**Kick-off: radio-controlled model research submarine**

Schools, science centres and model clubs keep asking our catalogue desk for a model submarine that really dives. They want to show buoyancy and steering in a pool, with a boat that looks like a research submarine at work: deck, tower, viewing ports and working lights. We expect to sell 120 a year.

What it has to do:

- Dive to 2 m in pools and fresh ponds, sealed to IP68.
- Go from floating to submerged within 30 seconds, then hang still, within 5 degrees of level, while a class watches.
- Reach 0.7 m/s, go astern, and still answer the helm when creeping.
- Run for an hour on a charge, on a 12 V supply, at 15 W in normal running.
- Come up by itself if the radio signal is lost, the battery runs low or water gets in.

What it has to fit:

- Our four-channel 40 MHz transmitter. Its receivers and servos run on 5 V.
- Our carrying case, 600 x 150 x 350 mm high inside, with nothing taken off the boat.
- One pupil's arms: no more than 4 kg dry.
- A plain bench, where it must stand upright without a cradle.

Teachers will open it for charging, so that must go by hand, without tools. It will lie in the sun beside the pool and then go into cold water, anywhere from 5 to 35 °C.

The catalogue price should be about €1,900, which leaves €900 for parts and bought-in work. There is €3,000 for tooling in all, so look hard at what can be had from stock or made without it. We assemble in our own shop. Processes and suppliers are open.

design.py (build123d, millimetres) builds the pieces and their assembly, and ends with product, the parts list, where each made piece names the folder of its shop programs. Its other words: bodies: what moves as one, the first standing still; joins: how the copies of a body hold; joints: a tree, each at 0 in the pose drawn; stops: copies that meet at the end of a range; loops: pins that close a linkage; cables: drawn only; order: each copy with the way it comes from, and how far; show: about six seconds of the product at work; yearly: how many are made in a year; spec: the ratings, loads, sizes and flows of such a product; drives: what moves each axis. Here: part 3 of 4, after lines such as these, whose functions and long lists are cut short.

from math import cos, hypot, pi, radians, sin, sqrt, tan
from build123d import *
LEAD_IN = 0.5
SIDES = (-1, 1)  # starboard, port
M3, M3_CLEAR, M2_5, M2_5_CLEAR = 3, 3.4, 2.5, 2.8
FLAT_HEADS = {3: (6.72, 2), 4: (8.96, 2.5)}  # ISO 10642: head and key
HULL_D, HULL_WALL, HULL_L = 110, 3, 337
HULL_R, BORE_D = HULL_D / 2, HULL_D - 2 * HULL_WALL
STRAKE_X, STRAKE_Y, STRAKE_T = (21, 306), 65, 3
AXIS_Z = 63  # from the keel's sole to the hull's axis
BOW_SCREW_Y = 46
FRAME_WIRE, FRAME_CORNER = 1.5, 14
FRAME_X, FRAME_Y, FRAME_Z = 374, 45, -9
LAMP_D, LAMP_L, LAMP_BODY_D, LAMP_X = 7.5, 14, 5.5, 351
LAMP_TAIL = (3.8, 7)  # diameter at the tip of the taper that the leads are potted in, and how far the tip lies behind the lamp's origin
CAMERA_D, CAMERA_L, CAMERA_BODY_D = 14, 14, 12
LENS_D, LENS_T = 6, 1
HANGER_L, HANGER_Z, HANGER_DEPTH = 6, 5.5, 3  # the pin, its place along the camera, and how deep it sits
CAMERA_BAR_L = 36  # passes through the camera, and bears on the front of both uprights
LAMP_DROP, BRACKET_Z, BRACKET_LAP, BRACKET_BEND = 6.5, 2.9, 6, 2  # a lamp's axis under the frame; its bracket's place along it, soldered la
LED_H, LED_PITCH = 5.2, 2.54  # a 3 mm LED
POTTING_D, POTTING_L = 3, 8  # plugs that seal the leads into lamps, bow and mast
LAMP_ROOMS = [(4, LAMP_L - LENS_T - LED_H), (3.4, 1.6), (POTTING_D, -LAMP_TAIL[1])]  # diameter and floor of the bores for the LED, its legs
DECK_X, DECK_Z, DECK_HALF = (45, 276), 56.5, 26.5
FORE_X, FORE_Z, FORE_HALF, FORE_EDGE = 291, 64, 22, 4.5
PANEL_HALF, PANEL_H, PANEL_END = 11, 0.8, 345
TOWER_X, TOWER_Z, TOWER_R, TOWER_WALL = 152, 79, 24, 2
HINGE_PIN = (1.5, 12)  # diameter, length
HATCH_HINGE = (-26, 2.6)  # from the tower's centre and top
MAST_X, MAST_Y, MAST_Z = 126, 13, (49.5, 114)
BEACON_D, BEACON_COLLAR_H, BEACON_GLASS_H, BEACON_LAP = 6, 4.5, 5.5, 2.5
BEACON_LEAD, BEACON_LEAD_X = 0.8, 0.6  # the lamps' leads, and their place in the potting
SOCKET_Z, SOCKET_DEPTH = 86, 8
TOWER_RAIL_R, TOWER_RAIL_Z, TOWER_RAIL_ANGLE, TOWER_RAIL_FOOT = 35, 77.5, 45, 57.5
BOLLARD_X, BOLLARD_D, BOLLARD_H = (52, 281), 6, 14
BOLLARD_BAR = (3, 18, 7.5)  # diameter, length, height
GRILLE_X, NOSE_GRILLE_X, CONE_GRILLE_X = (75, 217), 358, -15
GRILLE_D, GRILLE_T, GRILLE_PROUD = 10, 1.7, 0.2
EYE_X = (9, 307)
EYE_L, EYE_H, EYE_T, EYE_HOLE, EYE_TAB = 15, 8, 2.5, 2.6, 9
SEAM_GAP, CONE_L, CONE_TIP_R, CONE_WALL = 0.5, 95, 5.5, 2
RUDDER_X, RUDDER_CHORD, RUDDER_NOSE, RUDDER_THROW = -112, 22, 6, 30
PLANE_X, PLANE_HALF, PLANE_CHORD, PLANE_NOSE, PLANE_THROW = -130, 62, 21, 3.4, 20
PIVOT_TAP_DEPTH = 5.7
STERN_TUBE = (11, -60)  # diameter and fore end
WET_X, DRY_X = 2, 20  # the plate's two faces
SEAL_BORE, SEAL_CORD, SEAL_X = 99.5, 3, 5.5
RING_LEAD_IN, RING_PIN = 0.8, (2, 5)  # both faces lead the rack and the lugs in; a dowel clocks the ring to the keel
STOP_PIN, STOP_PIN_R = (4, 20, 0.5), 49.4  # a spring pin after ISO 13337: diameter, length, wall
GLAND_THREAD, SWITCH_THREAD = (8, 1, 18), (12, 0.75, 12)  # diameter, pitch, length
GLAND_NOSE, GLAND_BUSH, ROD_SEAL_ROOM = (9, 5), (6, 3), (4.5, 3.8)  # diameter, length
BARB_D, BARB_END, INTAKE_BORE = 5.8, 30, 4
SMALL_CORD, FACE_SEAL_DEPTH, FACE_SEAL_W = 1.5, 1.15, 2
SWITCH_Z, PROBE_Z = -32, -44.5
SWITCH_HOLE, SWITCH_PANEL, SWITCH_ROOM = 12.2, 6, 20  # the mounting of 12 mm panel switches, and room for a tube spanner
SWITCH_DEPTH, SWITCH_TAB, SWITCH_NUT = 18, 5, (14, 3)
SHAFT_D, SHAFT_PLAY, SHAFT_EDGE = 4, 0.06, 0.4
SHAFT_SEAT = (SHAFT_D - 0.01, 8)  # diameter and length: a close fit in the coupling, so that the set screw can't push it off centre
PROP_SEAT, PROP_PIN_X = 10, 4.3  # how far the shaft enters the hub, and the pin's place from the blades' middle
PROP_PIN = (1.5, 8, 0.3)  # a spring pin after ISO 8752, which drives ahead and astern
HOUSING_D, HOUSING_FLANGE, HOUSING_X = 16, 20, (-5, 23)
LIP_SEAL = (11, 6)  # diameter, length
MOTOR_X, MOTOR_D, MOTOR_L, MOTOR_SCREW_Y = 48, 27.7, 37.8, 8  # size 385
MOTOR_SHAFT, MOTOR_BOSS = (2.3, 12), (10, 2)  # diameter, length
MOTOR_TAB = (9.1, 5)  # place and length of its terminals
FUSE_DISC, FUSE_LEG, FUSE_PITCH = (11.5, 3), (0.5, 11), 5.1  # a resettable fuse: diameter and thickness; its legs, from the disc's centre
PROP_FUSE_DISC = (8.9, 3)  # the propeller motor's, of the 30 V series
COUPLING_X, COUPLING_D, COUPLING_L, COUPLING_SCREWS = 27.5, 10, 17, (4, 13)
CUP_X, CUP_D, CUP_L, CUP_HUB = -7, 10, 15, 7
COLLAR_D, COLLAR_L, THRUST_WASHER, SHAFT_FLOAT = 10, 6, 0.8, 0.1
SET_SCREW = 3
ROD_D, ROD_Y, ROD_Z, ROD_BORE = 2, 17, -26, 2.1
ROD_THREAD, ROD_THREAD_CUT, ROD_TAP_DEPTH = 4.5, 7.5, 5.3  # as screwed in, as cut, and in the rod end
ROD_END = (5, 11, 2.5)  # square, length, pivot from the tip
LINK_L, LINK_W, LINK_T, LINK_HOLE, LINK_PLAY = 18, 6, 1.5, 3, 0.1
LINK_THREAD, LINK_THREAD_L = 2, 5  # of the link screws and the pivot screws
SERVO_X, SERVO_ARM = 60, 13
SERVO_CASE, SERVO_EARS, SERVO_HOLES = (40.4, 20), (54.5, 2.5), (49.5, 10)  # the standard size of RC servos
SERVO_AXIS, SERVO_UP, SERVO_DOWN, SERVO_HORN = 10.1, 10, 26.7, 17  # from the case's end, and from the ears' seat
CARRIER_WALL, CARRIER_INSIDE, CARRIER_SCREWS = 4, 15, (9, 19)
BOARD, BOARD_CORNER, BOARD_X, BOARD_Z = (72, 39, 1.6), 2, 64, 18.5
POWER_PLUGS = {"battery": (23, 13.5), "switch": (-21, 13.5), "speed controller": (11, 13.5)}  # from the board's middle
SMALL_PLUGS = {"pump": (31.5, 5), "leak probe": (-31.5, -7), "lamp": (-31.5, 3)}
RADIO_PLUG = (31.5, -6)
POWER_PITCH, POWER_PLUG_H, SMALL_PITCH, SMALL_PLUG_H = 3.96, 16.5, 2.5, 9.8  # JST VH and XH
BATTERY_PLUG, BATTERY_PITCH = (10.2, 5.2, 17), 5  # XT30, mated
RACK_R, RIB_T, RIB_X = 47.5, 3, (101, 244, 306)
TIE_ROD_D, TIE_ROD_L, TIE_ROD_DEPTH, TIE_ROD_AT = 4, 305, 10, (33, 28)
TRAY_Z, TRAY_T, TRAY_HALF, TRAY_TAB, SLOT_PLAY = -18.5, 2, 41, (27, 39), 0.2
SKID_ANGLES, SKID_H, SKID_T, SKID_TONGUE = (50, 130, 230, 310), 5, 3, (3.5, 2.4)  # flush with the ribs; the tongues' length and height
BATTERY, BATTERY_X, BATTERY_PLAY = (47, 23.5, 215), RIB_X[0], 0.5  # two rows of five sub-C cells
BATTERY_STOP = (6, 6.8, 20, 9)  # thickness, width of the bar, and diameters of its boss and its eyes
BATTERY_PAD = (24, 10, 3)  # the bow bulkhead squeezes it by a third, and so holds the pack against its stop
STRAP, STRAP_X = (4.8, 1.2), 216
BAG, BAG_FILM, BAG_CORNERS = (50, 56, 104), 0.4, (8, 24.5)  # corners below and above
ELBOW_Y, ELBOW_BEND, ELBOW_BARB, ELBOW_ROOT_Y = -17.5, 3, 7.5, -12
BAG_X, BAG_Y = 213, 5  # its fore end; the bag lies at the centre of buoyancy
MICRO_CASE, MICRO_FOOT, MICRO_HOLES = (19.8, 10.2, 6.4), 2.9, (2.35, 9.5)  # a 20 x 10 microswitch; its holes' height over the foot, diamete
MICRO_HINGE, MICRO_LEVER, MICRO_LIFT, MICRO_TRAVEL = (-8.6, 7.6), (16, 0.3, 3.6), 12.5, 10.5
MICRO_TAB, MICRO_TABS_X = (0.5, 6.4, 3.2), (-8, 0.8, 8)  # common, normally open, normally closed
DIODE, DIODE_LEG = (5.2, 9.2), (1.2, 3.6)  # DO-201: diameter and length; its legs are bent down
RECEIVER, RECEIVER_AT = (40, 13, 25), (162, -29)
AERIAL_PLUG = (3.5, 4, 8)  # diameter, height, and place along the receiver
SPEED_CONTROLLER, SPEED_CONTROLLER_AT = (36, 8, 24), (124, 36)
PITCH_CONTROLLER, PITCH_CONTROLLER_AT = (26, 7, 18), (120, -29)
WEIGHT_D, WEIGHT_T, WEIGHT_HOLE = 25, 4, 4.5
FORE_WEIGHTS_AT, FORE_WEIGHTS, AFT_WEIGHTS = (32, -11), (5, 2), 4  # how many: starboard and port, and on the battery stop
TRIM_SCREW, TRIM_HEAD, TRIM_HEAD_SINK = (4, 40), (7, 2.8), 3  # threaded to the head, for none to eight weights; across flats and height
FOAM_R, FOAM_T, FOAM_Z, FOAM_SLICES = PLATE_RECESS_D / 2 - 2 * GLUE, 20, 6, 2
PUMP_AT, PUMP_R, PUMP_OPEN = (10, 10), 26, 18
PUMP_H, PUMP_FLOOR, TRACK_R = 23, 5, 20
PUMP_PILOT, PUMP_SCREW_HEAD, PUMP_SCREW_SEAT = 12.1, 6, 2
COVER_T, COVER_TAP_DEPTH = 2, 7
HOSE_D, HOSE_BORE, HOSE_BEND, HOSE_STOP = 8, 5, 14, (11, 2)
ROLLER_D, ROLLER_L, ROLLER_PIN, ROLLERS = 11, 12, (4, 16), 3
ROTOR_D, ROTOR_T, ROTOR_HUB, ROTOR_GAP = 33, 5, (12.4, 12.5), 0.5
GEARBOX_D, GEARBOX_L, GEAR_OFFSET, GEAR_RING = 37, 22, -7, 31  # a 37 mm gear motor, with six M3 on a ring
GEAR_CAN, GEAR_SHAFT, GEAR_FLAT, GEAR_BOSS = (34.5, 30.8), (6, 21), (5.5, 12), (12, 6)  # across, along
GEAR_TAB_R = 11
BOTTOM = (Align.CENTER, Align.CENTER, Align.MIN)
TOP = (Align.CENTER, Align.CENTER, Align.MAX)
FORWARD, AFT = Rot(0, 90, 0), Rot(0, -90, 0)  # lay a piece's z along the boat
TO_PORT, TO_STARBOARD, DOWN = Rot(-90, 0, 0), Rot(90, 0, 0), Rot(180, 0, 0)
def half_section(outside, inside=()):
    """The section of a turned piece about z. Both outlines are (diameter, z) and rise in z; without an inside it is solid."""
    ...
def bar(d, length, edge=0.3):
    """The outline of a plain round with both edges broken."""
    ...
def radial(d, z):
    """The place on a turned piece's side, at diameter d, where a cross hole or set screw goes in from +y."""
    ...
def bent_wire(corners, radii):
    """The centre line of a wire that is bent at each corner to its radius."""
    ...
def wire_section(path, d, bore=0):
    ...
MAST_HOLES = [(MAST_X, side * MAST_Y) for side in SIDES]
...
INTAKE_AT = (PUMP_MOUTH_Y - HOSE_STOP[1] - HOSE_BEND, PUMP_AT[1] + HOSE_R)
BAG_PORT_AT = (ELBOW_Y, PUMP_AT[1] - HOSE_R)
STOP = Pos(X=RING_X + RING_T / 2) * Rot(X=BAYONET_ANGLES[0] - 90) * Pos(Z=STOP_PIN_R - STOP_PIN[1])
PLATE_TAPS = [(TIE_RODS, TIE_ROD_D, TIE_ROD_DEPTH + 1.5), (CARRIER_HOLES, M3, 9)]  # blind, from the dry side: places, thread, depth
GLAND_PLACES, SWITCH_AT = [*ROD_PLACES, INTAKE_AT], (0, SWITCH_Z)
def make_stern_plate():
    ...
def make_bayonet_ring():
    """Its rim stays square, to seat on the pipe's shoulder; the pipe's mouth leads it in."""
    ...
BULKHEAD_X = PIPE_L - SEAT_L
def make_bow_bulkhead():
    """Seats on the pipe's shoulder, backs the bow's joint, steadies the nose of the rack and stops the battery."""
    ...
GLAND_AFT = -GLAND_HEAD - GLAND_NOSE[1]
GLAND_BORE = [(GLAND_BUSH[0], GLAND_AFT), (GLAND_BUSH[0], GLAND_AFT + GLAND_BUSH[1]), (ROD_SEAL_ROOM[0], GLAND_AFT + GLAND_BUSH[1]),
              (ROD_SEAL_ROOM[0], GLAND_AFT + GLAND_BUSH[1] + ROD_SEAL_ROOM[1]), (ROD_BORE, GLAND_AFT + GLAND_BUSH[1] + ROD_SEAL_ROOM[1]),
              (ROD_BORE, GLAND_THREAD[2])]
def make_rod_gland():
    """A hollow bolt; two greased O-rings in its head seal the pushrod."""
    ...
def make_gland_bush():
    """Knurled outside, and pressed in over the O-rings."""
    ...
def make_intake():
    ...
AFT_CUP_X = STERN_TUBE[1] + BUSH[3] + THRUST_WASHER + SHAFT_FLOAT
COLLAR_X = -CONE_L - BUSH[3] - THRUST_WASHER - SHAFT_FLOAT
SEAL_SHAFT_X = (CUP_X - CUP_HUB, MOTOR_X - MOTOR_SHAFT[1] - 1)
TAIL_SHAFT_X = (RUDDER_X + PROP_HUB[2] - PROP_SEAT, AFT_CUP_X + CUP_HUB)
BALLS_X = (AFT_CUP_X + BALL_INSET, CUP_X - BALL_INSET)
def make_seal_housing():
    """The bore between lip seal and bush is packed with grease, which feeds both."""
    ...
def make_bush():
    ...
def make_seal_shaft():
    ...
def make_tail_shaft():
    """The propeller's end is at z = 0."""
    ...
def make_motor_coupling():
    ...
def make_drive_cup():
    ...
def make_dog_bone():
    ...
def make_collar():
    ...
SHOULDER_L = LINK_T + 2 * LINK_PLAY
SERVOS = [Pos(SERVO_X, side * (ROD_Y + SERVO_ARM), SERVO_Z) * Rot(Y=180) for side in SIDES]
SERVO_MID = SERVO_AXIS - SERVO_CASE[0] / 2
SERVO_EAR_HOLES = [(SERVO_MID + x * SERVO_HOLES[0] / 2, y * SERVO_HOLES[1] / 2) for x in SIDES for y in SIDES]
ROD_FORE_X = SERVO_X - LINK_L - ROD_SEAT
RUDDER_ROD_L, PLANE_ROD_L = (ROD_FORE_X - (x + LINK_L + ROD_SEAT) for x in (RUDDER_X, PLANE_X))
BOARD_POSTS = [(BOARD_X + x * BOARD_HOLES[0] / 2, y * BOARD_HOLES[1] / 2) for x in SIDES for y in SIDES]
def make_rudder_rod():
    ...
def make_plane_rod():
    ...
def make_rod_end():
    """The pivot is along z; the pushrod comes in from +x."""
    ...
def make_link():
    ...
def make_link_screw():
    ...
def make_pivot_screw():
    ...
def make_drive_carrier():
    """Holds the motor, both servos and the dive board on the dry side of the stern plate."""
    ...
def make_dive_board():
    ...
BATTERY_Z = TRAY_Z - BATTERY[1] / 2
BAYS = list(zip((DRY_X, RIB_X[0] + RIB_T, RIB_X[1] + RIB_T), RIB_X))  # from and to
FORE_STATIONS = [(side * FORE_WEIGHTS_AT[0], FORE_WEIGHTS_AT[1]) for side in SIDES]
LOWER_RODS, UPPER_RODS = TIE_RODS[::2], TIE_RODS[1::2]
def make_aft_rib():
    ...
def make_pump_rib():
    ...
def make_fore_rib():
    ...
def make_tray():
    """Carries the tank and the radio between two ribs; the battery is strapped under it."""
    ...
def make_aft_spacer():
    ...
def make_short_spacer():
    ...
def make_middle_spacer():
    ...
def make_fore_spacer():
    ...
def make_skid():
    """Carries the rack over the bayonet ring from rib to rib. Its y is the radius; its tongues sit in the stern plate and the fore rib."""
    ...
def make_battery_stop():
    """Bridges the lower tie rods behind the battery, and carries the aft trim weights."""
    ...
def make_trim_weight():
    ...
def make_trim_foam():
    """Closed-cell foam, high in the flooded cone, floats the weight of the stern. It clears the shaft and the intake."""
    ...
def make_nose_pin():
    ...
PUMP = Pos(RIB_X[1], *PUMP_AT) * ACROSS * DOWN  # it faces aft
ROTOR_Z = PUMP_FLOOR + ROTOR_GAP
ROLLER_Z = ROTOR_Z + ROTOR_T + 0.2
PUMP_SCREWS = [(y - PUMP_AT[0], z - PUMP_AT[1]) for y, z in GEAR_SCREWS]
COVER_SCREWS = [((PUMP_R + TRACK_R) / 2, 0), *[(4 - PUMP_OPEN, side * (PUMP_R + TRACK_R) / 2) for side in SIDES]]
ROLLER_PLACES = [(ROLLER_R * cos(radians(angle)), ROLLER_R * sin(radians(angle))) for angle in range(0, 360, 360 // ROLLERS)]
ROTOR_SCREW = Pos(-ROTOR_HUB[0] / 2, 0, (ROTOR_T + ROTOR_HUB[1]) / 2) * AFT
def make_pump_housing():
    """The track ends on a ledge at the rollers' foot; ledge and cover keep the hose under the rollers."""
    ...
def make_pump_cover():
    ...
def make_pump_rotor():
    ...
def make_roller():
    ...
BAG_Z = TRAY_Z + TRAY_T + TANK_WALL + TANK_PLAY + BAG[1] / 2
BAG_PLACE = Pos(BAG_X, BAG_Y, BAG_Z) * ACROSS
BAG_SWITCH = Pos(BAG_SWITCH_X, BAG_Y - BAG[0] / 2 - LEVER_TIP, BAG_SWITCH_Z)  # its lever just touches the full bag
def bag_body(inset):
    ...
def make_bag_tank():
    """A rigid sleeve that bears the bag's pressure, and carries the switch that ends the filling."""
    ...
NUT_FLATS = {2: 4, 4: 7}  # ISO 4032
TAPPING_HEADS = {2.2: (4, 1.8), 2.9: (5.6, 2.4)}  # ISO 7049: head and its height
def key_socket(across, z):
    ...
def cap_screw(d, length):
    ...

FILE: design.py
def tapping_screw(d, length):
    head, high = TAPPING_HEADS[d]
    with BuildPart() as screw:
        revolve(half_section([(0.2 * d, -length), (d, 0.8 * d - length), (d, 0), (head, 0), (head, 0.6 * high), (0.65 * head, high)]), Axis.Z)
        with Locations((0, 0, high)), PolarLocations(0, 2, angular_range=180):
            Box(0.5 * head, 0.12 * head, 0.6 * high, align=TOP, mode=Mode.SUBTRACT)
    return screw.part


def hexagon_nut(d, height):
    across = NUT_FLATS[d]
    with BuildPart() as nut:
        revolve(half_section([(across, 0), (1.17 * across, d / 10), (1.17 * across, height - d / 10), (across, height)], [(d, 0), (d, height)]), Axis.Z)
        extrude(key_socket(across, 0), amount=height, mode=Mode.INTERSECT)
    return nut.part


def washer(bore, outside, thickness):
    with BuildPart() as ring:
        Cylinder(outside / 2, thickness, align=BOTTOM)
        Hole(bore / 2)
    return ring.part


def dowel(d, length):
    with BuildPart() as pin:
        revolve(half_section(bar(d, length, d / 10)), Axis.Z)
    return pin.part


def spring_pin(d, length, wall):
    with BuildPart() as pin:
        revolve(half_section(bar(d, length, wall / 2), [(d - 2 * wall, 0), (d - 2 * wall, length)]), Axis.Z)
        Box(d, 0.12 * d, length, align=(Align.MIN, Align.CENTER, Align.MIN), mode=Mode.SUBTRACT)
    return pin.part


def o_ring(bore, cord):
    with BuildPart() as ring:
        Torus((bore + cord) / 2, cord / 2)
    return ring.part


def flat_screw(d, length):
    head, key = FLAT_HEADS[d]
    with BuildPart() as screw:
        revolve(half_section([(0.8 * d, -length), (d, 0.1 * d - length), (d, (d - head) / 2), (head, 0)]), Axis.Z)
        extrude(key_socket(key, 0), amount=-0.65 * key, mode=Mode.SUBTRACT)
    return screw.part


def make_trim_screw():
    (d, length), (across, high) = TRIM_SCREW, TRIM_HEAD
    with BuildPart() as screw:
        revolve(half_section([(0.8 * d, -length), (d, 0.1 * d - length), (d, 0), (across, 0), (1.17 * across, d / 10), (1.17 * across, high - d / 10), (across, high)]), Axis.Z)
        extrude(key_socket(across, 0), amount=length, both=True, mode=Mode.INTERSECT)
    return screw.part


def make_set_screw():
    with BuildPart() as screw:
        revolve(half_section([(2.3, -SET_SCREW), (SET_SCREW, 0.35 - SET_SCREW), (SET_SCREW, 0)]), Axis.Z)
        extrude(key_socket(1.5, 0), amount=-1.2, mode=Mode.SUBTRACT)
    return screw.part


def make_rack_nut():
    with BuildPart() as nut:
        add(hexagon_nut(TIE_ROD_D, 3.2))
        revolve(half_section([(6.6, 3.2), (5.6, 5)], [(TIE_ROD_D, 3.2), (TIE_ROD_D, 5)]), Axis.Z)  # the nylon insert's collar
    return nut.part


def make_tie_rod():
    with BuildPart() as rod:
        Cylinder(TIE_ROD_D / 2, TIE_ROD_L, align=TOP)
    return rod.part


def make_lip_seal():
    d, length = LIP_SEAL
    with BuildPart() as seal:
        revolve(half_section([(d - 0.6, 0), (d, 0.5), (d, length)], [(5.5, 0), (SHAFT_D - 0.3, 1.2), (4.8, 3), (4.8, length)]), Axis.Z)
        revolve(half_section([(d - 2.4, 0), (d - 2.4, length - 2)], [(6.8, 0), (6.8, length - 2)]), Axis.Z, mode=Mode.SUBTRACT)
    return seal.part


def make_motor():
    with BuildPart() as motor:
        Cylinder(MOTOR_D / 2, MOTOR_L - 5.5, align=TOP)
        fillet(motor.edges().group_by(Axis.Z)[-1], 0.9)
        Cylinder(MOTOR_D / 2 - 0.5, MOTOR_L, align=TOP)
        Cylinder(MOTOR_BOSS[0] / 2, MOTOR_BOSS[1], align=BOTTOM)
        Cylinder(MOTOR_SHAFT[0] / 2 + 0.02, 6, mode=Mode.SUBTRACT)
        with Locations((0, 0, -MOTOR_L)):
            Cylinder(MOTOR_BOSS[0] / 2, 2.5, align=TOP)
            with GridLocations(2 * MOTOR_TAB[0], 0, 2, 1):
                Box(0.4, 2.8, MOTOR_TAB[1], align=TOP)
        with GridLocations(2 * MOTOR_SCREW_Y, 0, 2, 1):
            Hole(1.25, 3.6)
    return motor.part


def make_motor_shaft():
    with BuildPart() as shaft:
        with Locations((0, 0, MOTOR_SHAFT[1])):
            Cylinder(MOTOR_SHAFT[0] / 2, MOTOR_SHAFT[1] + 2.9, align=TOP)
        chamfer(shaft.edges().group_by(Axis.Z)[-1], 0.2)
    return shaft.part


def make_pump_motor():
    """The gearbox's middle lies at -x of the shaft."""
    with BuildPart() as motor:
        with Locations((GEAR_OFFSET, 0, 0)):
            Cylinder(GEARBOX_D / 2, GEARBOX_L, align=TOP)
            Cylinder(GEAR_CAN[0] / 2, GEARBOX_L + GEAR_CAN[1], align=TOP)
            fillet(motor.edges().group_by(Axis.Z)[0], 2)
            with PolarLocations(GEAR_RING / 2, 6):
                Hole(1.5, 3.6)
            with Locations((0, 0, -GEARBOX_L - GEAR_CAN[1])):
                Cylinder(5, 2.5, align=TOP)
                with GridLocations(2 * GEAR_TAB_R, 0, 2, 1):
                    Box(0.5, 3, 6, align=TOP)
        Cylinder(GEAR_BOSS[0] / 2, GEAR_BOSS[1], align=BOTTOM)
        Cylinder(GEAR_SHAFT[0] / 2 + 0.03, 2 * GEAR_BOSS[1], mode=Mode.SUBTRACT)
    return motor.part


def make_pump_shaft():
    d, length = GEAR_SHAFT
    with BuildPart() as shaft:
        with Locations((0, 0, length)):
            Cylinder(d / 2, length + GEAR_BOSS[1] - 0.1, align=TOP)
        chamfer(shaft.edges().group_by(Axis.Z)[-1], LEAD_IN)
        with Locations((d / 2 - GEAR_FLAT[0], 0, length)):
            Box(d, d, GEAR_FLAT[1], align=(Align.MAX, Align.CENTER, Align.MAX), mode=Mode.SUBTRACT)
    return shaft.part

def make_servo():
    with BuildPart() as case:
        with BuildSketch(Plane.XY.offset(SERVO_UP)):
            with Locations((SERVO_MID, 0)):
                RectangleRounded(*SERVO_CASE, 1)
        extrude(amount=-SERVO_UP - SERVO_DOWN)
        with BuildSketch():
            with Locations((SERVO_MID, 0)):
                RectangleRounded(SERVO_EARS[0], SERVO_CASE[1], 1.6)
            with Locations(*SERVO_EAR_HOLES):
                Circle(1.6, mode=Mode.SUBTRACT)  # through grommet and eyelet
        extrude(amount=SERVO_EARS[1])
        with Locations((0, 0, SERVO_UP)):
            Cylinder(6.5, 1.6, align=BOTTOM)
            with Locations((-8, 0)):
                Cylinder(5, 1.6, align=BOTTOM)
            Cylinder(3, 8, mode=Mode.SUBTRACT)
    return case.part


def make_servo_output():
    """Spline, single horn and its screw; the horn points to +y and is tapped M2."""
    with BuildPart() as output:
        with Locations((0, 0, SERVO_HORN)):
            Cylinder(2.95, SERVO_HORN - SERVO_UP + 3.9, align=TOP)
            Cylinder(4.2, SERVO_HORN - SERVO_UP - 1.7, align=TOP)
            Cylinder(2.7, 1.5, align=BOTTOM)
        with BuildSketch(Plane.XY.offset(SERVO_HORN)):
            with Locations((0, SERVO_ARM / 2)):
                SlotCenterToCenter(SERVO_ARM, LINK_W, rotation=90)
            with Locations((0, SERVO_ARM)):
                Circle(LINK_THREAD / 2, mode=Mode.SUBTRACT)
        extrude(amount=-LINK_THREAD_L)
    return output.part


def make_battery():
    with BuildPart() as pack:
        with BuildSketch():
            SlotOverall(*BATTERY[:2])
        extrude(amount=BATTERY[2])
        fillet(pack.edges().filter_by(Plane.XY), 1.5)
    return pack.part


def make_battery_strap():
    """A releasable tie round the battery and over the tray. Its origin is the battery's middle."""
    width, high = BATTERY[0], BATTERY[1] + TRAY_T
    with BuildPart() as strap:
        with BuildSketch():
            for grow, mode in ((STRAP[1], Mode.ADD), (0, Mode.SUBTRACT)):
                with BuildSketch(mode=mode):
                    SlotOverall(width + 2 * grow, BATTERY[1] + 2 * grow)
                    Rectangle(width + 2 * grow, high - BATTERY[1] / 2 + grow, align=(Align.CENTER, Align.MIN))
            with Locations((10, high - BATTERY[1] / 2)):
                Rectangle(8, 5, align=Align.MIN)
        extrude(amount=STRAP[0] / 2, both=True)
    return strap.part


HOSE_X = RIB_X[1] - ROLLER_Z - ROLLER_L / 2
HOSE = [(DRY_X + 2, *INTAKE_AT), (HOSE_X, *INTAKE_AT), (HOSE_X, PUMP_AT[0] + HOSE_R, INTAKE_AT[1]), (HOSE_X, PUMP_AT[0] + HOSE_R, BAG_PORT_AT[1]),
        (HOSE_X, ELBOW_Y + ELBOW_BEND, BAG_PORT_AT[1])], [HOSE_BEND, HOSE_R, HOSE_R]


def make_hose():
    """Its two stops keep the rollers from drawing it in, whichever way they run."""
    path = bent_wire(*HOSE)
    with BuildPart() as hose:
        sweep(wire_section(path, HOSE_D, HOSE_BORE), path)
        with BuildSketch(Plane.XZ.offset(-PUMP_MOUTH_Y)), Locations((HOSE_X, INTAKE_AT[1]), (HOSE_X, BAG_PORT_AT[1])):
            Circle(HOSE_STOP[0] / 2)
            Circle(HOSE_D / 2 - 0.5, mode=Mode.SUBTRACT)
        extrude(amount=HOSE_STOP[1])
    return hose.part


def make_hose_clip():
    with BuildPart() as clip:
        Cylinder(HOSE_D / 2 + 0.4, 4)
        with Locations((0, HOSE_D / 2 + 1.5)):
            Box(2.5, 3.5, 4)
        Hole(HOSE_D / 2 - 0.2)
    return clip.part


def make_ballast_bag():
    """It holds 250 ml, and lies flat when empty."""
    z, neck, tip = BAG_PORT_AT[1] - BAG_Z, HOSE_X - BAG_X, ELBOW_Y + ELBOW_BEND + ELBOW_BARB - BAG_Y
    elbow = bent_wire([(ELBOW_ROOT_Y - BAG_Y, z, -3), (ELBOW_Y - ELBOW_BEND / 2 - BAG_Y, z, neck), (tip, z, neck)], [ELBOW_BEND])
    with BuildPart() as bag:
        add(bag_body(0))
        sweep(wire_section(elbow, BARB_D - 0.6), elbow)
        with Locations(Pos(tip, z, neck) * FORWARD):  # barb; the hose's clip sits behind it
            Cone(BARB_D / 2 + 0.2, BARB_D / 2 - 0.25, 3, align=TOP)
        add(bag_body(BAG_FILM), mode=Mode.SUBTRACT)
        sweep(wire_section(elbow, INTAKE_BORE), elbow, mode=Mode.SUBTRACT)
    return bag.part


def make_bag_switch():
    """It lies on a broad side; its origin is between its holes, and its terminals point to -y."""
    with BuildPart() as case:
        with Locations((0, -MICRO_FOOT)):
            Box(*MICRO_CASE, align=(Align.CENTER, Align.MIN, Align.MIN))
        chamfer(case.edges().filter_by(Axis.Z), 0.4)
        with GridLocations(MICRO_HOLES[1], 0, 2, 1):
            Hole(MICRO_HOLES[0] / 2)
        with Locations(Pos(Z=MICRO_CASE[2] / 2)):
            with Locations(MICRO_HINGE):
                Cylinder(0.65, MICRO_LEVER[2] + 0.2, mode=Mode.SUBTRACT)
            with Locations(*[(x, -MICRO_FOOT) for x in MICRO_TABS_X]):
                Box(*MICRO_TAB, align=(Align.CENTER, Align.MAX, Align.CENTER))
    return case.part


def make_bag_switch_lever():
    with BuildPart() as lever:
        with Locations(Pos(*MICRO_HINGE, MICRO_CASE[2] / 2) * Rot(Z=MICRO_LIFT)):
            Cylinder(0.6, MICRO_LEVER[2])
            Box(*MICRO_LEVER, align=(Align.MIN, Align.CENTER, Align.CENTER))
    return lever.part


def make_diode():
    """It stands on its legs, across the bag switch's outer terminals."""
    (left, _, right), (d, high) = MICRO_TABS_X, DIODE_LEG
    legs = bent_wire([(left, 0, 0), (left, 0, high), (right, 0, high), (right, 0, 0)], [1.5, 1.5])
    with BuildPart() as diode:
        sweep(wire_section(legs, d), legs)
        with Locations(Pos(Z=high) * FORWARD):
            Cylinder(DIODE[0] / 2, DIODE[1])
    return diode.part


def resettable_fuse(disc):
    """Its origin is the tip of the leg that is soldered to the motor; the other leg lies at -x."""
    with BuildPart() as fuse:
        with Locations((-FUSE_PITCH / 2, FUSE_LEG[1])):
            Cylinder(disc[0] / 2, disc[1])
        fillet(fuse.edges().filter_by(Plane.XY), 1)
        with Locations(TO_PORT, Pos(X=-FUSE_PITCH) * TO_PORT):
            Cylinder(FUSE_LEG[0] / 2, FUSE_LEG[1], align=BOTTOM)
    return fuse.part


def make_motor_fuse():
    return resettable_fuse(FUSE_DISC)


def make_propeller_fuse():
    return resettable_fuse(PROP_FUSE_DISC)


def make_battery_pad():
    with BuildPart() as pad:
        Box(*BATTERY_PAD, align=BOTTOM)
    return pad.part


def make_main_switch():
    d, _, length = SWITCH_THREAD
    with BuildPart() as switch:
        revolve(half_section([(9, -4.5), (10, -4), (10, -2.5), (17, -2.5), (18, -2), (18, 0), (d, 0), (d, length), (10, length), (10, SWITCH_DEPTH)]), Axis.Z)
        with Locations((0, 0, SWITCH_DEPTH)), GridLocations(5, 0, 2, 1):
            Box(0.5, 2.2, SWITCH_TAB, align=BOTTOM)
    return switch.part


def make_switch_nut():
    with BuildPart() as nut:
        extrude(key_socket(SWITCH_NUT[0], 0), amount=SWITCH_NUT[1])
        Hole(SWITCH_THREAD[0] / 2)
    return nut.part


def make_led():
    with BuildPart() as led:
        revolve(half_section([(3.8, 0), (3.8, 1), (3, 1), (3, 3.7), (2.2, 4.7), (0.4, LED_H)]), Axis.Z)
        with GridLocations(LED_PITCH, 0, 2, 1):
            Box(0.5, 0.5, 4, align=TOP)
    return led.part


def make_potting():
    """Seals a lamp's leads into the foot of the mast, the bow, or a bow lamp's tail."""
    with BuildPart() as potting:
        Cylinder(POTTING_D / 2, POTTING_L, align=BOTTOM)
        with GridLocations(2 * BEACON_LEAD_X, 0, 2, 1):
            Hole(BEACON_LEAD / 2)
    return potting.part


def module(length, width, height):
    """A cased or sleeved board with its row of plugs at the aft end."""
    with BuildPart() as case:
        Box(length, width, height, align=(Align.MIN, Align.CENTER, Align.MIN))
        fillet(case.edges().filter_by(Axis.X), min(1.5, width / 4))
        with Locations((0, 0, height / 2)):
            Box(4, width - 3, height - 5, align=(Align.MAX, Align.CENTER, Align.CENTER))
    return case.part


def make_receiver():
    with BuildPart() as receiver:
        add(module(*RECEIVER))
        with Locations((AERIAL_PLUG[2], 0, RECEIVER[2])):
            Cylinder(AERIAL_PLUG[0] / 2, AERIAL_PLUG[1], align=BOTTOM)
    return receiver.part


def plug(ways, pitch, depth, height):
    """A keyed plug in its upright socket on the board."""
    with BuildPart() as body:
        Box(ways * pitch + 2.4, depth, 0.7 * height, align=BOTTOM)
        Box(ways * pitch + 0.6, depth - 1.6, height, align=BOTTOM)
    return body.part


def make_battery_plug():
    """An XT30 pair, keyed by the bevels at its minus end."""
    with BuildPart() as body:
        Box(*BATTERY_PLUG, align=BOTTOM)
        chamfer(body.edges().filter_by(Axis.Z).group_by(Axis.X)[-1], 1.5)
    return body.part


def make_leak_probe():
    with BuildPart() as probe:
        Box(12, 4.5, 1.6, align=BOTTOM)
        with GridLocations(6, 0, 2, 1):
            Cylinder(1.2, 3.5, align=BOTTOM)
    return probe.part


# ================================================================ Places
BOAT = Pos(0, 0, AXIS_Z)
HANGER = Pos(FRAME_X, 0, FRAME_Z - 1.5 * FRAME_WIRE - HANGER_L)
LAMPS = [Pos(LAMP_X, *at) * FORWARD for at in LAMP_AXES]
CAMERA = HANGER * Pos(-HANGER_Z, 0, HANGER_DEPTH - CAMERA_BODY_D / 2) * FORWARD
LENSES = [*[lamp * Pos(Z=LAMP_L - LENS_T) for lamp in LAMPS], CAMERA * Pos(Z=CAMERA_L - LENS_T)]
GRILLES = [*[Pos(x, 0, HULL_R) for x in GRILLE_X], Pos(NOSE_GRILLE_X, 0, FORE_Z - GRILLE_T + 3 * GRILLE_PROUD), CONE_GRILLE * Pos(Z=GRILLE_PROUD - GRILLE_T)]
TOWER, MAST_TOP = Pos(TOWER_X, 0, TOWER_Z), Pos(*MAST_HOLES[0], MAST_Z[1])
BEACON = MAST_TOP * Pos(Z=BEACON_COLLAR_H - BEACON_LAP)
GLANDS = [Pos(WET_X, *at) * ACROSS for at in GLAND_PLACES]
SWITCH = Pos(WET_X, *SWITCH_AT) * ACROSS
MOTOR, PUMP_MOTOR = Pos(X=MOTOR_X) * ACROSS * DOWN, PUMP * Pos(Z=-RIB_T)
COUPLING, COLLAR, ROTOR = Pos(X=COUPLING_X) * ACROSS, Pos(X=COLLAR_X - COLLAR_L) * ACROSS, PUMP * Pos(Z=ROTOR_Z)
CUPS = [Pos(X=CUP_X) * ACROSS * Rot(Y=180), Pos(X=AFT_CUP_X) * ACROSS]
DOG_BONE = Pos(X=BALLS_X[0]) * ACROSS
ON_SHAFT = SHAFT_D - SHAFT_PLAY + 2 * SET_SCREW
SET_SCREWS = [COUPLING * radial(SHAFT_SEAT[0] + 2 * SET_SCREW, COUPLING_SCREWS[0]), COUPLING * radial(MOTOR_SHAFT[0] + 2 * SET_SCREW, COUPLING_SCREWS[1]),
              *[cup * radial(ON_SHAFT, CUP_HUB / 2) for cup in CUPS], COLLAR * radial(ON_SHAFT, COLLAR_L / 2),
              ROTOR * ROTOR_SCREW * Pos(Z=GEAR_FLAT[0] - GEAR_SHAFT[0] / 2 + SET_SCREW - ROTOR_HUB[0] / 2)]
PIVOTS = [*[Pos(X=PLANE_X) * seat for seat in PLANE_SEATS], *[Pos(X=RUDDER_X) * seat for seat in RUDDER_SEATS]]
HOSE_CLIPS = [Pos(DRY_X + 5, *INTAKE_AT) * ACROSS, Pos(HOSE_X, ELBOW_Y + ELBOW_BEND + 2.2, BAG_PORT_AT[1]) * TO_STARBOARD]
# Rod ends, the link on top of each pointing to -x: the stern plane's inner one, the rudder's inner one, then their outer ones.
ROD_ENDS = [*[Pos(SERVO_X - LINK_L, *at) * Rot(Z=180) for at in ROD_PLACES], Pos(PLANE_X + LINK_L, *ROD_PLACES[0]) * TO_STARBOARD,
            Pos(RUDDER_X + LINK_L, *ROD_PLACES[1]) * DOWN]
LINK_SEATS = [end * Pos(Z=ROD_END[0] / 2) for end in ROD_ENDS]
ARM_SEATS = [*[seat * Pos(-LINK_L, 0, SHOULDER_L) * DOWN for seat in LINK_SEATS[:2]], *[seat * Pos(X=-LINK_L) for seat in LINK_SEATS[2:]]]
TRAY_TOP, BOARD_TOP = TRAY_Z + TRAY_T, BOARD_Z + BOARD[2]
ON_BOARD = Pos(BOARD_X, 0, BOARD_TOP)
PUMP_TAB_X, PUMP_TAB_Y = RIB_X[1] + RIB_T + GEARBOX_L + GEAR_CAN[1] + 4.2, [PUMP_AT[0] + GEAR_OFFSET + side * GEAR_TAB_R for side in SIDES]
MOTOR_FUSES = [Pos(MOTOR_X + MOTOR_L + MOTOR_TAB[1] - 1, MOTOR_TAB[0] + 0.45, -1) * ACROSS, Pos(PUMP_TAB_X, PUMP_TAB_Y[1] + 0.5, PUMP_AT[1] - 1) * ACROSS]
DIODE_PLACE = BAG_SWITCH * Pos(0, 2 - MICRO_FOOT - MICRO_TAB[1], (MICRO_CASE[2] + MICRO_TAB[2]) / 2)
STOP_PLACE = Pos(BATTERY_X, 0, -TIE_ROD_AT[1])
TRIM_SCREWS = [*[Pos(RIB_X[2] + RIB_T, *at) for at in FORE_STATIONS], STOP_PLACE * Pos(X=-TRIM_HEAD_SINK)]
# Each stack of trim weights grows aft from its place: starboard and port on the fore rib, then on the battery stop.
STACKS = [*[(Pos(RIB_X[2], *at) * AFT, count) for at, count in zip(FORE_STATIONS, FORE_WEIGHTS)], (STOP_PLACE * Pos(X=-BATTERY_STOP[0]) * AFT, AFT_WEIGHTS)]

if __name__ == "__main__":
    assembly = Compound(children=[
        BOAT * make_hull_pipe(),  # Hull pipe-1
        BOAT * Pos(X=RING_X) * ACROSS * make_bayonet_ring(),  # Bayonet ring-1
        BOAT * RING_DOWEL * DOWN * dowel(*RING_PIN),  # Ring pin-1
        BOAT * Pos(X=BULKHEAD_X) * ACROSS * DOWN * make_bow_bulkhead(),  # Bow bulkhead-1
        BOAT * make_bow(),  # Bow-1
        *[BOAT * Pos(HULL_L, side * BOW_SCREW_Y, 0) * FORWARD * washer(3.1, 9, 1) for side in SIDES],  # Sealing washer
        *[BOAT * Pos(HULL_L + 1, side * BOW_SCREW_Y, 0) * FORWARD * cap_screw(3, 20) for side in SIDES],  # Bow screw
        BOAT * BIG_PORT * make_large_port_rim(),  # Large port rim-1
        *[BOAT * place * make_small_port_rim() for place in SMALL_PORTS],  # Small port rim
        BOAT * BIG_PORT * Pos(Z=0.5) * make_large_pane(),  # Large pane-1
        *[BOAT * place * Pos(Z=0.5) * make_small_pane() for place in SMALL_PORTS],  # Small pane
        BOAT * make_bow_frame(),  # Bow frame-1
        BOAT * make_frame_strut(),  # Frame strut-1
        BOAT * HANGER * make_hanger(),  # Hanger-1
        *[BOAT * Pos(LAMP_X + BRACKET_Z, y, FRAME_Z) * make_lamp_bracket() for y, _ in LAMP_AXES],  # Lamp bracket
        *[BOAT * place * make_bow_lamp() for place in LAMPS],  # Bow lamp
        *[BOAT * place * Pos(Z=LAMP_ROOMS[0][1]) * Rot(Z=90) * make_led() for place in LAMPS],  # Lamp LED
        BOAT * CAMERA * make_camera(),  # Camera-1
        BOAT * CAMERA * CAMERA_BAR_SEAT * Pos(Z=-(CAMERA_BODY_D + CAMERA_BAR_L) / 2) * make_camera_bar(),  # Camera bar-1
        *[BOAT * place * make_lens() for place in LENSES],  # Lens
        Pos(X=KEEL_MID) * make_keel(),  # Keel-1
        Pos(KEEL_MID, 0, KEEL_WEB) * make_keel_lug(),  # Keel lug-1
        Pos(X=KEEL_MID) * make_keel_bed(),  # Keel bed-1
        *[Pos(KEEL_MID, 0, HEAD_SINK) * place * flat_screw(M3, 8) for place in KEEL_HOLES],  # Keel screw
        *[BOAT * place * Pos(Z=-STRAKE_T / 2) * make_strake() for place in STRAKES],  # Strake
        BOAT * make_deck(),  # Deck-1
        BOAT * TOWER * make_tower(),  # Tower-1
        BOAT * TOWER * make_hatch(),  # Hatch-1
        BOAT * TOWER * Pos(HATCH_HINGE[0], -HINGE_PIN[1] / 2, HATCH_HINGE[1]) * TO_PORT * dowel(*HINGE_PIN),  # Hatch pin-1
        BOAT * make_bow_rail(),  # Bow rail-1
        *[BOAT * place * make_bow_post() for place in BOW_POSTS],  # Bow post
        BOAT * RAIL_NOSE * make_nose_post(),  # Nose post-1
        *[BOAT * Pos(X=TOWER_X) * Rot(Z=turn) * make_tower_rail() for turn in (180, 0)],  # Tower rail
        *[BOAT * Pos(TOWER_X, side * TOWER_RAIL_R, TOWER_RAIL_FOOT) * make_tower_post() for side in SIDES],  # Tower post
        *[BOAT * Pos(x, 0, DECK_Z) * make_bollard() for x in BOLLARD_X],  # Bollard
        *[BOAT * Pos(x, -BOLLARD_BAR[1] / 2, DECK_Z + BOLLARD_BAR[2]) * TO_PORT * dowel(*BOLLARD_BAR[:2]) for x in BOLLARD_X],  # Bollard bar
        *[BOAT * place * make_fairlead() for place in FAIRLEADS],  # Fairlead
        *[BOAT * place * make_grille() for place in GRILLES[:3]],  # Grille
        BOAT * GRILLES[3] * make_grille(),  # Cone grille-1
        *[BOAT * Pos(x, EYE_T / 2, z) * TO_STARBOARD * make_lifting_eye() for x, z in zip(EYE_X, (HULL_R, FORE_Z + PANEL_H))],  # Lifting eye
        BOAT * Pos(*MAST_HOLES[0], MAST_Z[0]) * make_mast(),  # Mast-1
        BOAT * Pos(*MAST_HOLES[0], MAST_Z[0]) * make_potting(),  # Potting-1
        *[BOAT * Pos(x, *at) * ACROSS * make_potting() for x in (HULL_L - POTTING_L, LAMP_X - LAMP_TAIL[1]) for at in LAMP_AXES],  # Potting
        BOAT * MAST_TOP * make_led(),  # Beacon LED-1
        BOAT * MAST_TOP * Pos(Z=-BEACON_LAP) * make_beacon_collar(),  # Beacon collar-1
        BOAT * BEACON * make_beacon_glass(),  # Beacon glass-1
        BOAT * BEACON * Pos(Z=BEACON_GLASS_H) * make_beacon_cap(),  # Beacon cap-1
        BOAT * Pos(*MAST_HOLES[1], MAST_Z[0]) * make_aerial_socket(),  # Aerial socket-1
        BOAT * Pos(*MAST_HOLES[1], SOCKET_Z - SOCKET_DEPTH) * make_aerial(),  # Aerial-1
        BOAT * ACROSS * make_stern_plate(),  # Stern plate-1
        BOAT * Pos(X=SEAL_X) * ACROSS * o_ring(SEAL_BORE, SEAL_CORD),  # Hull O-ring-1
        BOAT * STOP * spring_pin(*STOP_PIN),  # Stop pin-1
        *[BOAT * place * make_rod_gland() for place in GLANDS[:2]],  # Rod gland
        BOAT * GLANDS[2] * make_intake(),  # Intake-1
        *[BOAT * place * Pos(Z=FACE_SEAL_DEPTH / 2) * o_ring(GLAND_THREAD[0], SMALL_CORD) for place in GLANDS],  # Gland O-ring
        *[BOAT * place * Pos(Z=GLAND_BORE[2][1] + share * ROD_SEAL_ROOM[1]) * o_ring(ROD_D, SMALL_CORD) for place in GLANDS[:2] for share in (0.75, 0.25)],  # Rod O-ring
        *[BOAT * place * Pos(Z=GLAND_AFT) * make_gland_bush() for place in GLANDS[:2]],  # Gland bush
        BOAT * SWITCH * make_main_switch(),  # Main switch-1
        BOAT * SWITCH * Pos(Z=SWITCH_PANEL) * make_switch_nut(),  # Switch nut-1
        BOAT * SWITCH * Pos(Z=FACE_SEAL_DEPTH / 2) * o_ring(SWITCH_THREAD[0], SMALL_CORD),  # Switch O-ring-1
        BOAT * Pos(DRY_X, 0, PROBE_Z) * ACROSS * make_leak_probe(),  # Leak probe-1
        BOAT * Pos(RIB_X[2], 0, PROBE_Z) * ACROSS * DOWN * make_leak_probe(),  # Leak probe-2
        *[BOAT * Pos(X=WET_X - n * FOAM_T) * ACROSS * make_trim_foam() for n in range(1, FOAM_SLICES + 1)],  # Trim foam
        BOAT * ACROSS * make_seal_housing(),  # Seal housing-1
        BOAT * Pos(X=HOUSING_X[0]) * ACROSS * make_lip_seal(),  # Lip seal-1
        *[BOAT * Pos(X=x) * way * make_bush() for x, way in ((HOUSING_X[1], FORWARD), (STERN_TUBE[1], FORWARD), (-CONE_L, AFT))],  # Bush
        BOAT * make_drive_carrier(),  # Drive carrier-1
        *[BOAT * Pos(DRY_X + CARRIER_WALL, *at) * FORWARD * cap_screw(3, 12) for at in CARRIER_HOLES],  # Carrier screw
        BOAT * MOTOR * make_motor(),  # Motor-1
        BOAT * MOTOR * make_motor_shaft(),  # Motor shaft-1
        BOAT * MOTOR_FUSES[0] * make_propeller_fuse(),  # Propeller fuse-1
        BOAT * MOTOR_FUSES[1] * make_motor_fuse(),  # Motor fuse-1
        *[BOAT * MOTOR * Pos(side * MOTOR_SCREW_Y, 0, 3) * cap_screw(2.5, 6) for side in SIDES],  # Motor screw
        BOAT * COUPLING * make_motor_coupling(),  # Motor coupling-1
        BOAT * Pos(X=SEAL_SHAFT_X[0]) * ACROSS * make_seal_shaft(),  # Seal shaft-1
        *[BOAT * place * make_drive_cup() for place in CUPS],  # Drive cup
        BOAT * DOG_BONE * make_dog_bone(),  # Dog bone-1
        BOAT * Pos(X=TAIL_SHAFT_X[0]) * ACROSS * make_tail_shaft(),  # Tail shaft-1
        *[BOAT * Pos(X=x) * FORWARD * washer(4.3, 9, THRUST_WASHER) for x in (AFT_CUP_X - THRUST_WASHER, COLLAR_X)],  # Thrust washer
        BOAT * COLLAR * make_collar(),  # Collar-1
        *[BOAT * place * make_set_screw() for place in SET_SCREWS],  # Set screw
        BOAT * Pos(X=RUDDER_X) * ACROSS * make_propeller(),  # Propeller-1
        BOAT * Pos(RUDDER_X + PROP_PIN_X, 0, -PROP_PIN[1] / 2) * spring_pin(*PROP_PIN),  # Propeller pin-1
        BOAT * make_tail_cone(),  # Tail cone-1
        *[BOAT * place * flat_screw(M3, 10) for place in CONE_SCREWS],  # Cone screw
        *[BOAT * Rot(X=turn) * make_fin() for turn in (0, 180)],  # Fin
        *[BOAT * Rot(X=turn) * make_stabiliser() for turn in (180, 0)],  # Stabiliser
        BOAT * Pos(X=RUDDER_X) * make_rudder(),  # Rudder-1
        BOAT * Pos(X=PLANE_X) * make_stern_plane(),  # Stern plane-1
        *[BOAT * place * make_pivot_screw() for place in PIVOTS],  # Pivot screw
        *[BOAT * place * make_servo() for place in SERVOS],  # Servo
        *[BOAT * place * Rot(Z=turn) * make_servo_output() for place, turn in zip(SERVOS, (0, 180))],  # Servo output
        *[BOAT * place * Pos(*at, SERVO_EARS[1]) * tapping_screw(2.9, 9.5) for place in SERVOS for at in SERVO_EAR_HOLES],  # Servo screw
        BOAT * Pos(ROD_FORE_X, *ROD_PLACES[0]) * AFT * make_plane_rod(),  # Plane rod-1
        BOAT * Pos(ROD_FORE_X, *ROD_PLACES[1]) * AFT * make_rudder_rod(),  # Rudder rod-1
        *[BOAT * place * make_rod_end() for place in ROD_ENDS],  # Rod end
        *[BOAT * place * Pos(X=ROD_END[1] - ROD_END[2]) * FORWARD * hexagon_nut(ROD_D, 1.6) for place in ROD_ENDS[2:]],  # Rod nut
        *[BOAT * place * Pos(-LINK_L, 0, LINK_PLAY) * make_link() for place in LINK_SEATS],  # Link
        *[BOAT * place * make_link_screw() for place in LINK_SEATS + ARM_SEATS],  # Link screw
        BOAT * Pos(BOARD_X, 0, BOARD_Z) * make_dive_board(),  # Dive board-1
        *[BOAT * Pos(*at, BOARD_TOP) * tapping_screw(2.2, 6.5) for at in BOARD_POSTS],  # Board screw
        BOAT * ON_BOARD * Pos(*POWER_PLUGS["battery"]) * make_battery_plug(),  # Battery plug-1
        BOAT * ON_BOARD * Pos(*POWER_PLUGS["switch"]) * plug(3, POWER_PITCH, 8.5, POWER_PLUG_H),  # Switch plug-1
        BOAT * ON_BOARD * Pos(*POWER_PLUGS["speed controller"]) * plug(2, POWER_PITCH, 8.5, POWER_PLUG_H),  # Power plug-1

        *[BOAT * ON_BOARD * Pos(*at) * Rot(Z=90) * plug(2, SMALL_PITCH, 5.8, SMALL_PLUG_H) for at in SMALL_PLUGS.values()],  # Small plug
        BOAT * ON_BOARD * Pos(*RADIO_PLUG) * Rot(Z=90) * plug(3, SMALL_PITCH, 5.8, SMALL_PLUG_H),  # Radio plug-1
        *[BOAT * Pos(DRY_X - TIE_ROD_DEPTH, *at) * AFT * make_tie_rod() for at in TIE_RODS],  # Tie rod
        *[BOAT * Pos(BAYS[0][0], *at) * FORWARD * make_aft_spacer() for at in UPPER_RODS],  # Aft spacer
        *[BOAT * Pos(BAYS[0][0], *at) * FORWARD * make_short_spacer() for at in LOWER_RODS],  # Short spacer
        *[BOAT * Pos(BAYS[1][0], *at) * FORWARD * make_middle_spacer() for at in TIE_RODS],  # Middle spacer
        *[BOAT * Pos(BAYS[2][0], *at) * FORWARD * make_fore_spacer() for at in TIE_RODS],  # Fore spacer
        BOAT * Pos(X=RIB_X[0]) * ACROSS * make_aft_rib(),  # Aft rib-1
        BOAT * Pos(X=RIB_X[1]) * ACROSS * make_pump_rib(),  # Pump rib-1
        BOAT * Pos(X=RIB_X[2]) * ACROSS * make_fore_rib(),  # Fore rib-1
        *[BOAT * Pos(RIB_X[2] + RIB_T, *at) * FORWARD * make_rack_nut() for at in TIE_RODS],  # Rack nut
        BOAT * Pos(X=RIB_X[2] + RIB_T) * FORWARD * make_nose_pin(),  # Nose pin-1
        *[BOAT * Rot(X=angle) * Pos(Z=-SKID_T / 2) * make_skid() for angle in SKID_ANGLES],  # Skid
        BOAT * STOP_PLACE * ACROSS * make_battery_stop(),  # Battery stop-1
        *[BOAT * place * ACROSS * make_trim_screw() for place in TRIM_SCREWS],  # Trim screw
        *[BOAT * place * Pos(Z=n * WEIGHT_T) * make_trim_weight() for place, count in STACKS for n in range(count)],  # Trim weight
        *[BOAT * place * Pos(Z=count * WEIGHT_T) * make_rack_nut() for place, count in STACKS],  # Trim nut
        BOAT * Pos(Z=TRAY_Z) * make_tray(),  # Tray-1
        BOAT * Pos(*RECEIVER_AT, TRAY_TOP) * make_receiver(),  # Receiver-1
        BOAT * Pos(*SPEED_CONTROLLER_AT, TRAY_TOP) * module(*SPEED_CONTROLLER),  # Speed controller-1
        BOAT * Pos(*PITCH_CONTROLLER_AT, TRAY_TOP) * module(*PITCH_CONTROLLER),  # Pitch controller-1
        BOAT * Pos(BATTERY_X, 0, BATTERY_Z) * ACROSS * make_battery(),  # Battery-1
        BOAT * Pos(STRAP_X, 0, BATTERY_Z) * ACROSS * make_battery_strap(),  # Battery strap-1
        BOAT * STOP_PLACE * Pos(X=BATTERY[2]) * ACROSS * make_battery_pad(),  # Battery pad-1
        BOAT * PUMP_MOTOR * make_pump_motor(),  # Pump motor-1
        BOAT * PUMP_MOTOR * make_pump_shaft(),  # Pump shaft-1
        BOAT * PUMP * make_pump_housing(),  # Pump housing-1
        *[BOAT * PUMP * Pos(*at, PUMP_SCREW_SEAT) * cap_screw(3, 8) for at in PUMP_SCREWS],  # Pump screw
        BOAT * ROTOR * make_pump_rotor(),  # Pump rotor-1
        *[BOAT * ROTOR * Pos(*at) * dowel(*ROLLER_PIN) for at in ROLLER_PLACES],  # Roller pin
        *[BOAT * PUMP * Pos(*at, ROLLER_Z) * make_roller() for at in ROLLER_PLACES],  # Roller
        BOAT * PUMP * Pos(Z=PUMP_H) * make_pump_cover(),  # Pump cover-1
        *[BOAT * PUMP * Pos(*at, PUMP_H + COVER_T) * cap_screw(2.5, 8) for at in COVER_SCREWS],  # Cover screw
        BOAT * make_hose(),  # Hose-1
        *[BOAT * place * make_hose_clip() for place in HOSE_CLIPS],  # Hose clip
        BOAT * BAG_PLACE * make_ballast_bag(),  # Ballast bag-1
        BOAT * make_bag_tank(),  # Bag tank-1
        BOAT * BAG_SWITCH * make_bag_switch(),  # Bag switch-1
        BOAT * BAG_SWITCH * make_bag_switch_lever(),  # Bag switch lever-1
        BOAT * DIODE_PLACE * make_diode(),  # Bypass diode-1
    ])


# ================================================================ Product
YELLOW, BRIGHT = "#e3bc00 paint", "nickel"
X, Y, Z = (1, 0, 0), (0, 1, 0), (0, 0, 1)
BACK, LEFT, BELOW = (-1, 0, 0), (0, -1, 0), (0, 0, -1)


def at(x, y, z):
    return [x, y, z + AXIS_Z]


def copies(name, *numbers):
    return [f"{name}-{number}" for number in numbers]


def made(name, material, finish, *threads, folder=None):
    entry = {"folder": folder or name.lower().replace(" ", "_"), "material": material, "finish": finish}
    return {name: entry | ({"threads": list(threads)} if threads else {})}


def unit(name, bought, material, finish, grams, *threads, **more):
    return {name: {"bought": bought, "material": material, "finish": finish, "grams": grams, **more} | ({"threads": list(threads)} if threads else {})}


def stainless(name, standard):
    return {name: {"bought": standard, "material": "stainless steel 304", "finish": "stainless steel"}}


def thread(d, pitch, place, length, male=False):
    """From a place, along its -z."""
    return {"male": male, "d": d, "pitch": pitch, "from": list(place.position), "to": list((place * Pos(Z=-length)).position)}


def put(names, way, travel, **more):
    return {"put": [names] if isinstance(names, str) else names, "from": list(way), "travel": travel, **more}


def outward(place):
    return tuple(round(v, 4) for v in Plane(place).z_dir)


def each(name, places, travel, first=1):
    """Puts in each copy along its own axis."""
    return [put(f"{name}-{number}", outward(place), travel) for number, place in enumerate(places, first)]


def group(name, base, *steps):
    return {"group": name, "steps": [{"put": [base] if isinstance(base, str) else base}, *steps]}


def joined(how, base, *names):
    return [[name, base, how] for name in names]


COARSE = {2: 0.4, 2.5: 0.45, 3: 0.5, 4: 0.7}  # pitches of ISO metric threads
PVC, BRASS, WIRE, SHAFT_STEEL = "PVC", "brass C360", "nickel silver", "stainless steel 316"
SERVO_UNIT = "standard RC servo 40 x 20, 5 V, 0.4 N m, plastic gears, with single aluminium horn"
MOTOR_UNIT = "brushed DC motor size 385, 12 V, slow winding, 6000 rpm, 1.9 A at stall, with suppression capacitors"
PUMP_UNIT = "spur gear motor, 37 mm gearbox, 12 V DC, 300 rpm, 0.12 N m, 2 A at stall, with suppression capacitors"
SWITCH_UNIT = "lever microswitch 19.8 x 10.2 x 6.4, changeover, 5 A, with solder tabs"
GLAND_MALE = thread(*GLAND_THREAD[:2], Pos(Z=GLAND_THREAD[2]), GLAND_THREAD[2] - 2, male=True)
RUDDER_TAPS = [(Pos(0, ROD_Y, TILLER_Z) * DOWN, ROD_END[0]), *[(seat, PIVOT_TAP_DEPTH) for seat in RUDDER_SEATS]]  # place and depth
PLANE_TAPS = [(Pos(0, HORN_Y, ROD_Z) * TO_STARBOARD, LINK_THREAD_L), *[(seat, PIVOT_TAP_DEPTH) for seat in PLANE_SEATS]]
SCREW_MALE = thread(LINK_THREAD, 0.4, Pos(), LINK_THREAD_L, male=True)
PIECES = {
    **made("Hull pipe", PVC, YELLOW), **made("Bayonet ring", PVC, "grey plastic"), **made("Bow bulkhead", PVC, "grey plastic"), **made("Bow", "resin", YELLOW),
    **made("Large port rim", "aluminium 6061-T6", "aluminium"), **made("Small port rim", "aluminium 6061-T6", "aluminium"),
    **made("Large pane", "acrylic", "clear"), **made("Small pane", "acrylic", "clear"), **made("Lens", "acrylic", "clear"),
    **made("Bow frame", WIRE, BRIGHT), **made("Frame strut", WIRE, BRIGHT), **made("Hanger", WIRE, BRIGHT),
    **made("Lamp bracket", WIRE, BRIGHT), **made("Camera bar", WIRE, BRIGHT),
    **made("Bow lamp", BRASS, "black paint"), **made("Camera", BRASS, "black paint"),
    **made("Keel", "cast iron", YELLOW), **made("Keel lug", PVC, "grey plastic"), **made("Strake", "ABS", YELLOW),
    **made("Deck", "PA12", YELLOW), **made("Tower", "resin", YELLOW), **made("Hatch", "resin", YELLOW),
    **made("Bow rail", WIRE, BRIGHT), **made("Bow post", WIRE, BRIGHT), **made("Nose post", WIRE, BRIGHT), **made("Tower rail", WIRE, BRIGHT),
    **made("Tower post", WIRE, BRIGHT),
    **made("Bollard", "stainless steel 303", "stainless steel"), **made("Fairlead", "resin", "#a89c8c paint"), **made("Lifting eye", "ABS", YELLOW),
    **made("Grille", "resin", "#a89c8c paint"), **made("Cone grille", "resin", YELLOW, folder="grille"),
    **made("Mast", "stainless steel 304", "stainless steel"), **made("Beacon collar", PVC, "black plastic"), **made("Beacon glass", "acrylic", "clear"),
    **made("Beacon cap", PVC, "black plastic"), **made("Aerial socket", BRASS, YELLOW), **made("Aerial", "stainless spring steel 301", "stainless steel"),
    **made("Stern plate", PVC, "grey plastic", *[thread(*GLAND_THREAD[:2], Pos(*place, DRY_X), DRY_X - WET_X - FACE_SEAL_DEPTH) for place in GLAND_PLACES],
           *[thread(d, COARSE[d], Pos(*place, DRY_X), depth) for places, d, depth in PLATE_TAPS for place in places]),
    **made("Rod gland", BRASS, "brass", GLAND_MALE), **made("Intake", BRASS, "brass", GLAND_MALE), **made("Gland bush", BRASS, "brass"),
    **made("Seal housing", BRASS, "brass"), **made("Bush", "phosphor bronze", "bronze"), **made("Drive carrier", "PA12", "white plastic"),
    **made("Motor coupling", BRASS, "brass"), **made("Seal shaft", SHAFT_STEEL, "stainless steel"), **made("Drive cup", BRASS, "brass"),
    **made("Dog bone", "PA12", "black plastic"),
    **made("Tail shaft", SHAFT_STEEL, "stainless steel"), **made("Collar", BRASS, "black paint"), **made("Propeller", "PA12", "black plastic"),
    **made("Tail cone", "PA12", YELLOW), **made("Fin", "PA12", YELLOW), **made("Stabiliser", "PA12", YELLOW),
    **made("Rudder", "PA12", YELLOW, *[thread(LINK_THREAD, 0.4, *tap) for tap in RUDDER_TAPS]),
    **made("Stern plane", "PA12", YELLOW, *[thread(LINK_THREAD, 0.4, *tap) for tap in PLANE_TAPS]),
    **{name: entry for rod, length in (("Plane rod", PLANE_ROD_L), ("Rudder rod", RUDDER_ROD_L))
       for name, entry in made(rod, SHAFT_STEEL, "stainless steel", *[thread(ROD_D, 0.4, end, ROD_THREAD_CUT, male=True) for end in (DOWN, Pos(Z=length))]).items()},
    **made("Rod end", BRASS, "brass", thread(LINK_THREAD, 0.4, Pos(Z=ROD_END[0] / 2), ROD_END[0]),
           thread(ROD_D, 0.4, Pos(X=ROD_END[1] - ROD_END[2]) * FORWARD, ROD_TAP_DEPTH)),
    **made("Link", "brass C260", "brass"), **made("Link screw", "stainless steel 303", "stainless steel", SCREW_MALE),
    **made("Pivot screw", "stainless steel 303", "stainless steel", SCREW_MALE),
    **made("Dive board", "FR4", "green plastic"),
    **made("Aft spacer", "aluminium 6061-T6", "aluminium"), **made("Middle spacer", "aluminium 6061-T6", "aluminium"),
    **made("Fore spacer", "aluminium 6061-T6", "aluminium"), **made("Short spacer", "aluminium 6061-T6", "aluminium"),
    **made("Aft rib", "ABS", "white plastic"), **made("Pump rib", "ABS", "white plastic"), **made("Fore rib", "ABS", "white plastic"),
    **made("Nose pin", PVC, "grey plastic"),
    **made("Tray", "ABS", "white plastic"), **made("Skid", "ABS", "white plastic"), **made("Battery stop", "PA12", "white plastic"),
    **made("Bag tank", "PA12", "white plastic"), **made("Trim weight", "mild steel S235", "zinc steel"), **made("Trim foam", "foam", "#d9c9a0 plastic"),
    **made("Pump housing", "acetal (POM)", "black plastic"), **made("Pump rotor", "aluminium 6061-T6", "aluminium"),
    **made("Roller", "acetal (POM)", "white plastic"),
    **made("Pump cover", "acrylic", "clear"),
    **stainless("Bow screw", "ISO4762 M3x20"), **stainless("Carrier screw", "ISO4762 M3x12"), **stainless("Pump screw", "ISO4762 M3x8"),
    **stainless("Motor screw", "ISO4762 M2.5x6"),
    **stainless("Cover screw", "ISO4762 M2.5x8"), **stainless("Cone screw", "ISO10642 M3x10"), **stainless("Set screw", "ISO4026 M3x3"),
    **stainless("Servo screw", "TAPPING 2.9x9.5"), **stainless("Board screw", "TAPPING 2.2x6.5"), **stainless("Tie rod", f"ROD M4x{TIE_ROD_L}"),
    **stainless("Rack nut", "ISO10511 M4"), **stainless("Rod nut", "ISO4032 M2"), **stainless("Keel screw", "ISO10642 M3x8"),
    **stainless("Trim screw", "ISO4017 M{}x{}".format(*TRIM_SCREW)), **stainless("Trim nut", "ISO10511 M4"),
    **{name: entry for pin, (d, length) in (("Hatch pin", HINGE_PIN), ("Bollard bar", BOLLARD_BAR[:2]), ("Roller pin", ROLLER_PIN), ("Ring pin", RING_PIN))
       for name, entry in stainless(pin, f"ISO2338 {d}x{length}").items()},
    **{name: {"bought": f"ORING {size}", "material": "rubber NBR", "finish": "black rubber"}
       for name, size in (("Hull O-ring", f"{SEAL_BORE}x{SEAL_CORD}"), ("Gland O-ring", "8x1.5"), ("Rod O-ring", "2x1.5"), ("Switch O-ring", "12x1.5"))},
    "Thrust washer": {"bought": "NYLON M4"},
    **{name: {"bought": "LED 3", "finish": "white plastic"} for name in ("Beacon LED", "Lamp LED")},
    **unit("Stop pin", "slotted spring pin ISO 13337 4 x 20, light duty, stainless", "stainless spring steel 301", "stainless steel", 0.8),
    **unit("Propeller pin", "slotted spring pin ISO 8752 1.5 x 8, stainless", "stainless spring steel 301", "stainless steel", 0.07),
    **unit("Sealing washer", "bonded sealing washer M3, 3.1 x 9 x 1, stainless and NBR", "stainless steel 304", "stainless steel", 0.4),
    **unit("Potting", "polyurethane potting compound", "rubber", "black rubber", 0.1),
    **unit("Keel bed", "elastic polyurethane marine adhesive sealant", "rubber", YELLOW, 15),
    **unit("Lip seal", "rotary shaft seal 4 x 11 x 6, NBR, stainless spring", "rubber NBR", "black rubber", 0.7),
    **unit("Main switch", "sealed latching push switch M12, IP68, 24 V 5 A", "stainless steel 304", "stainless steel", 8,
           thread(*SWITCH_THREAD[:2], Pos(Z=SWITCH_THREAD[2]), SWITCH_THREAD[2], male=True)),
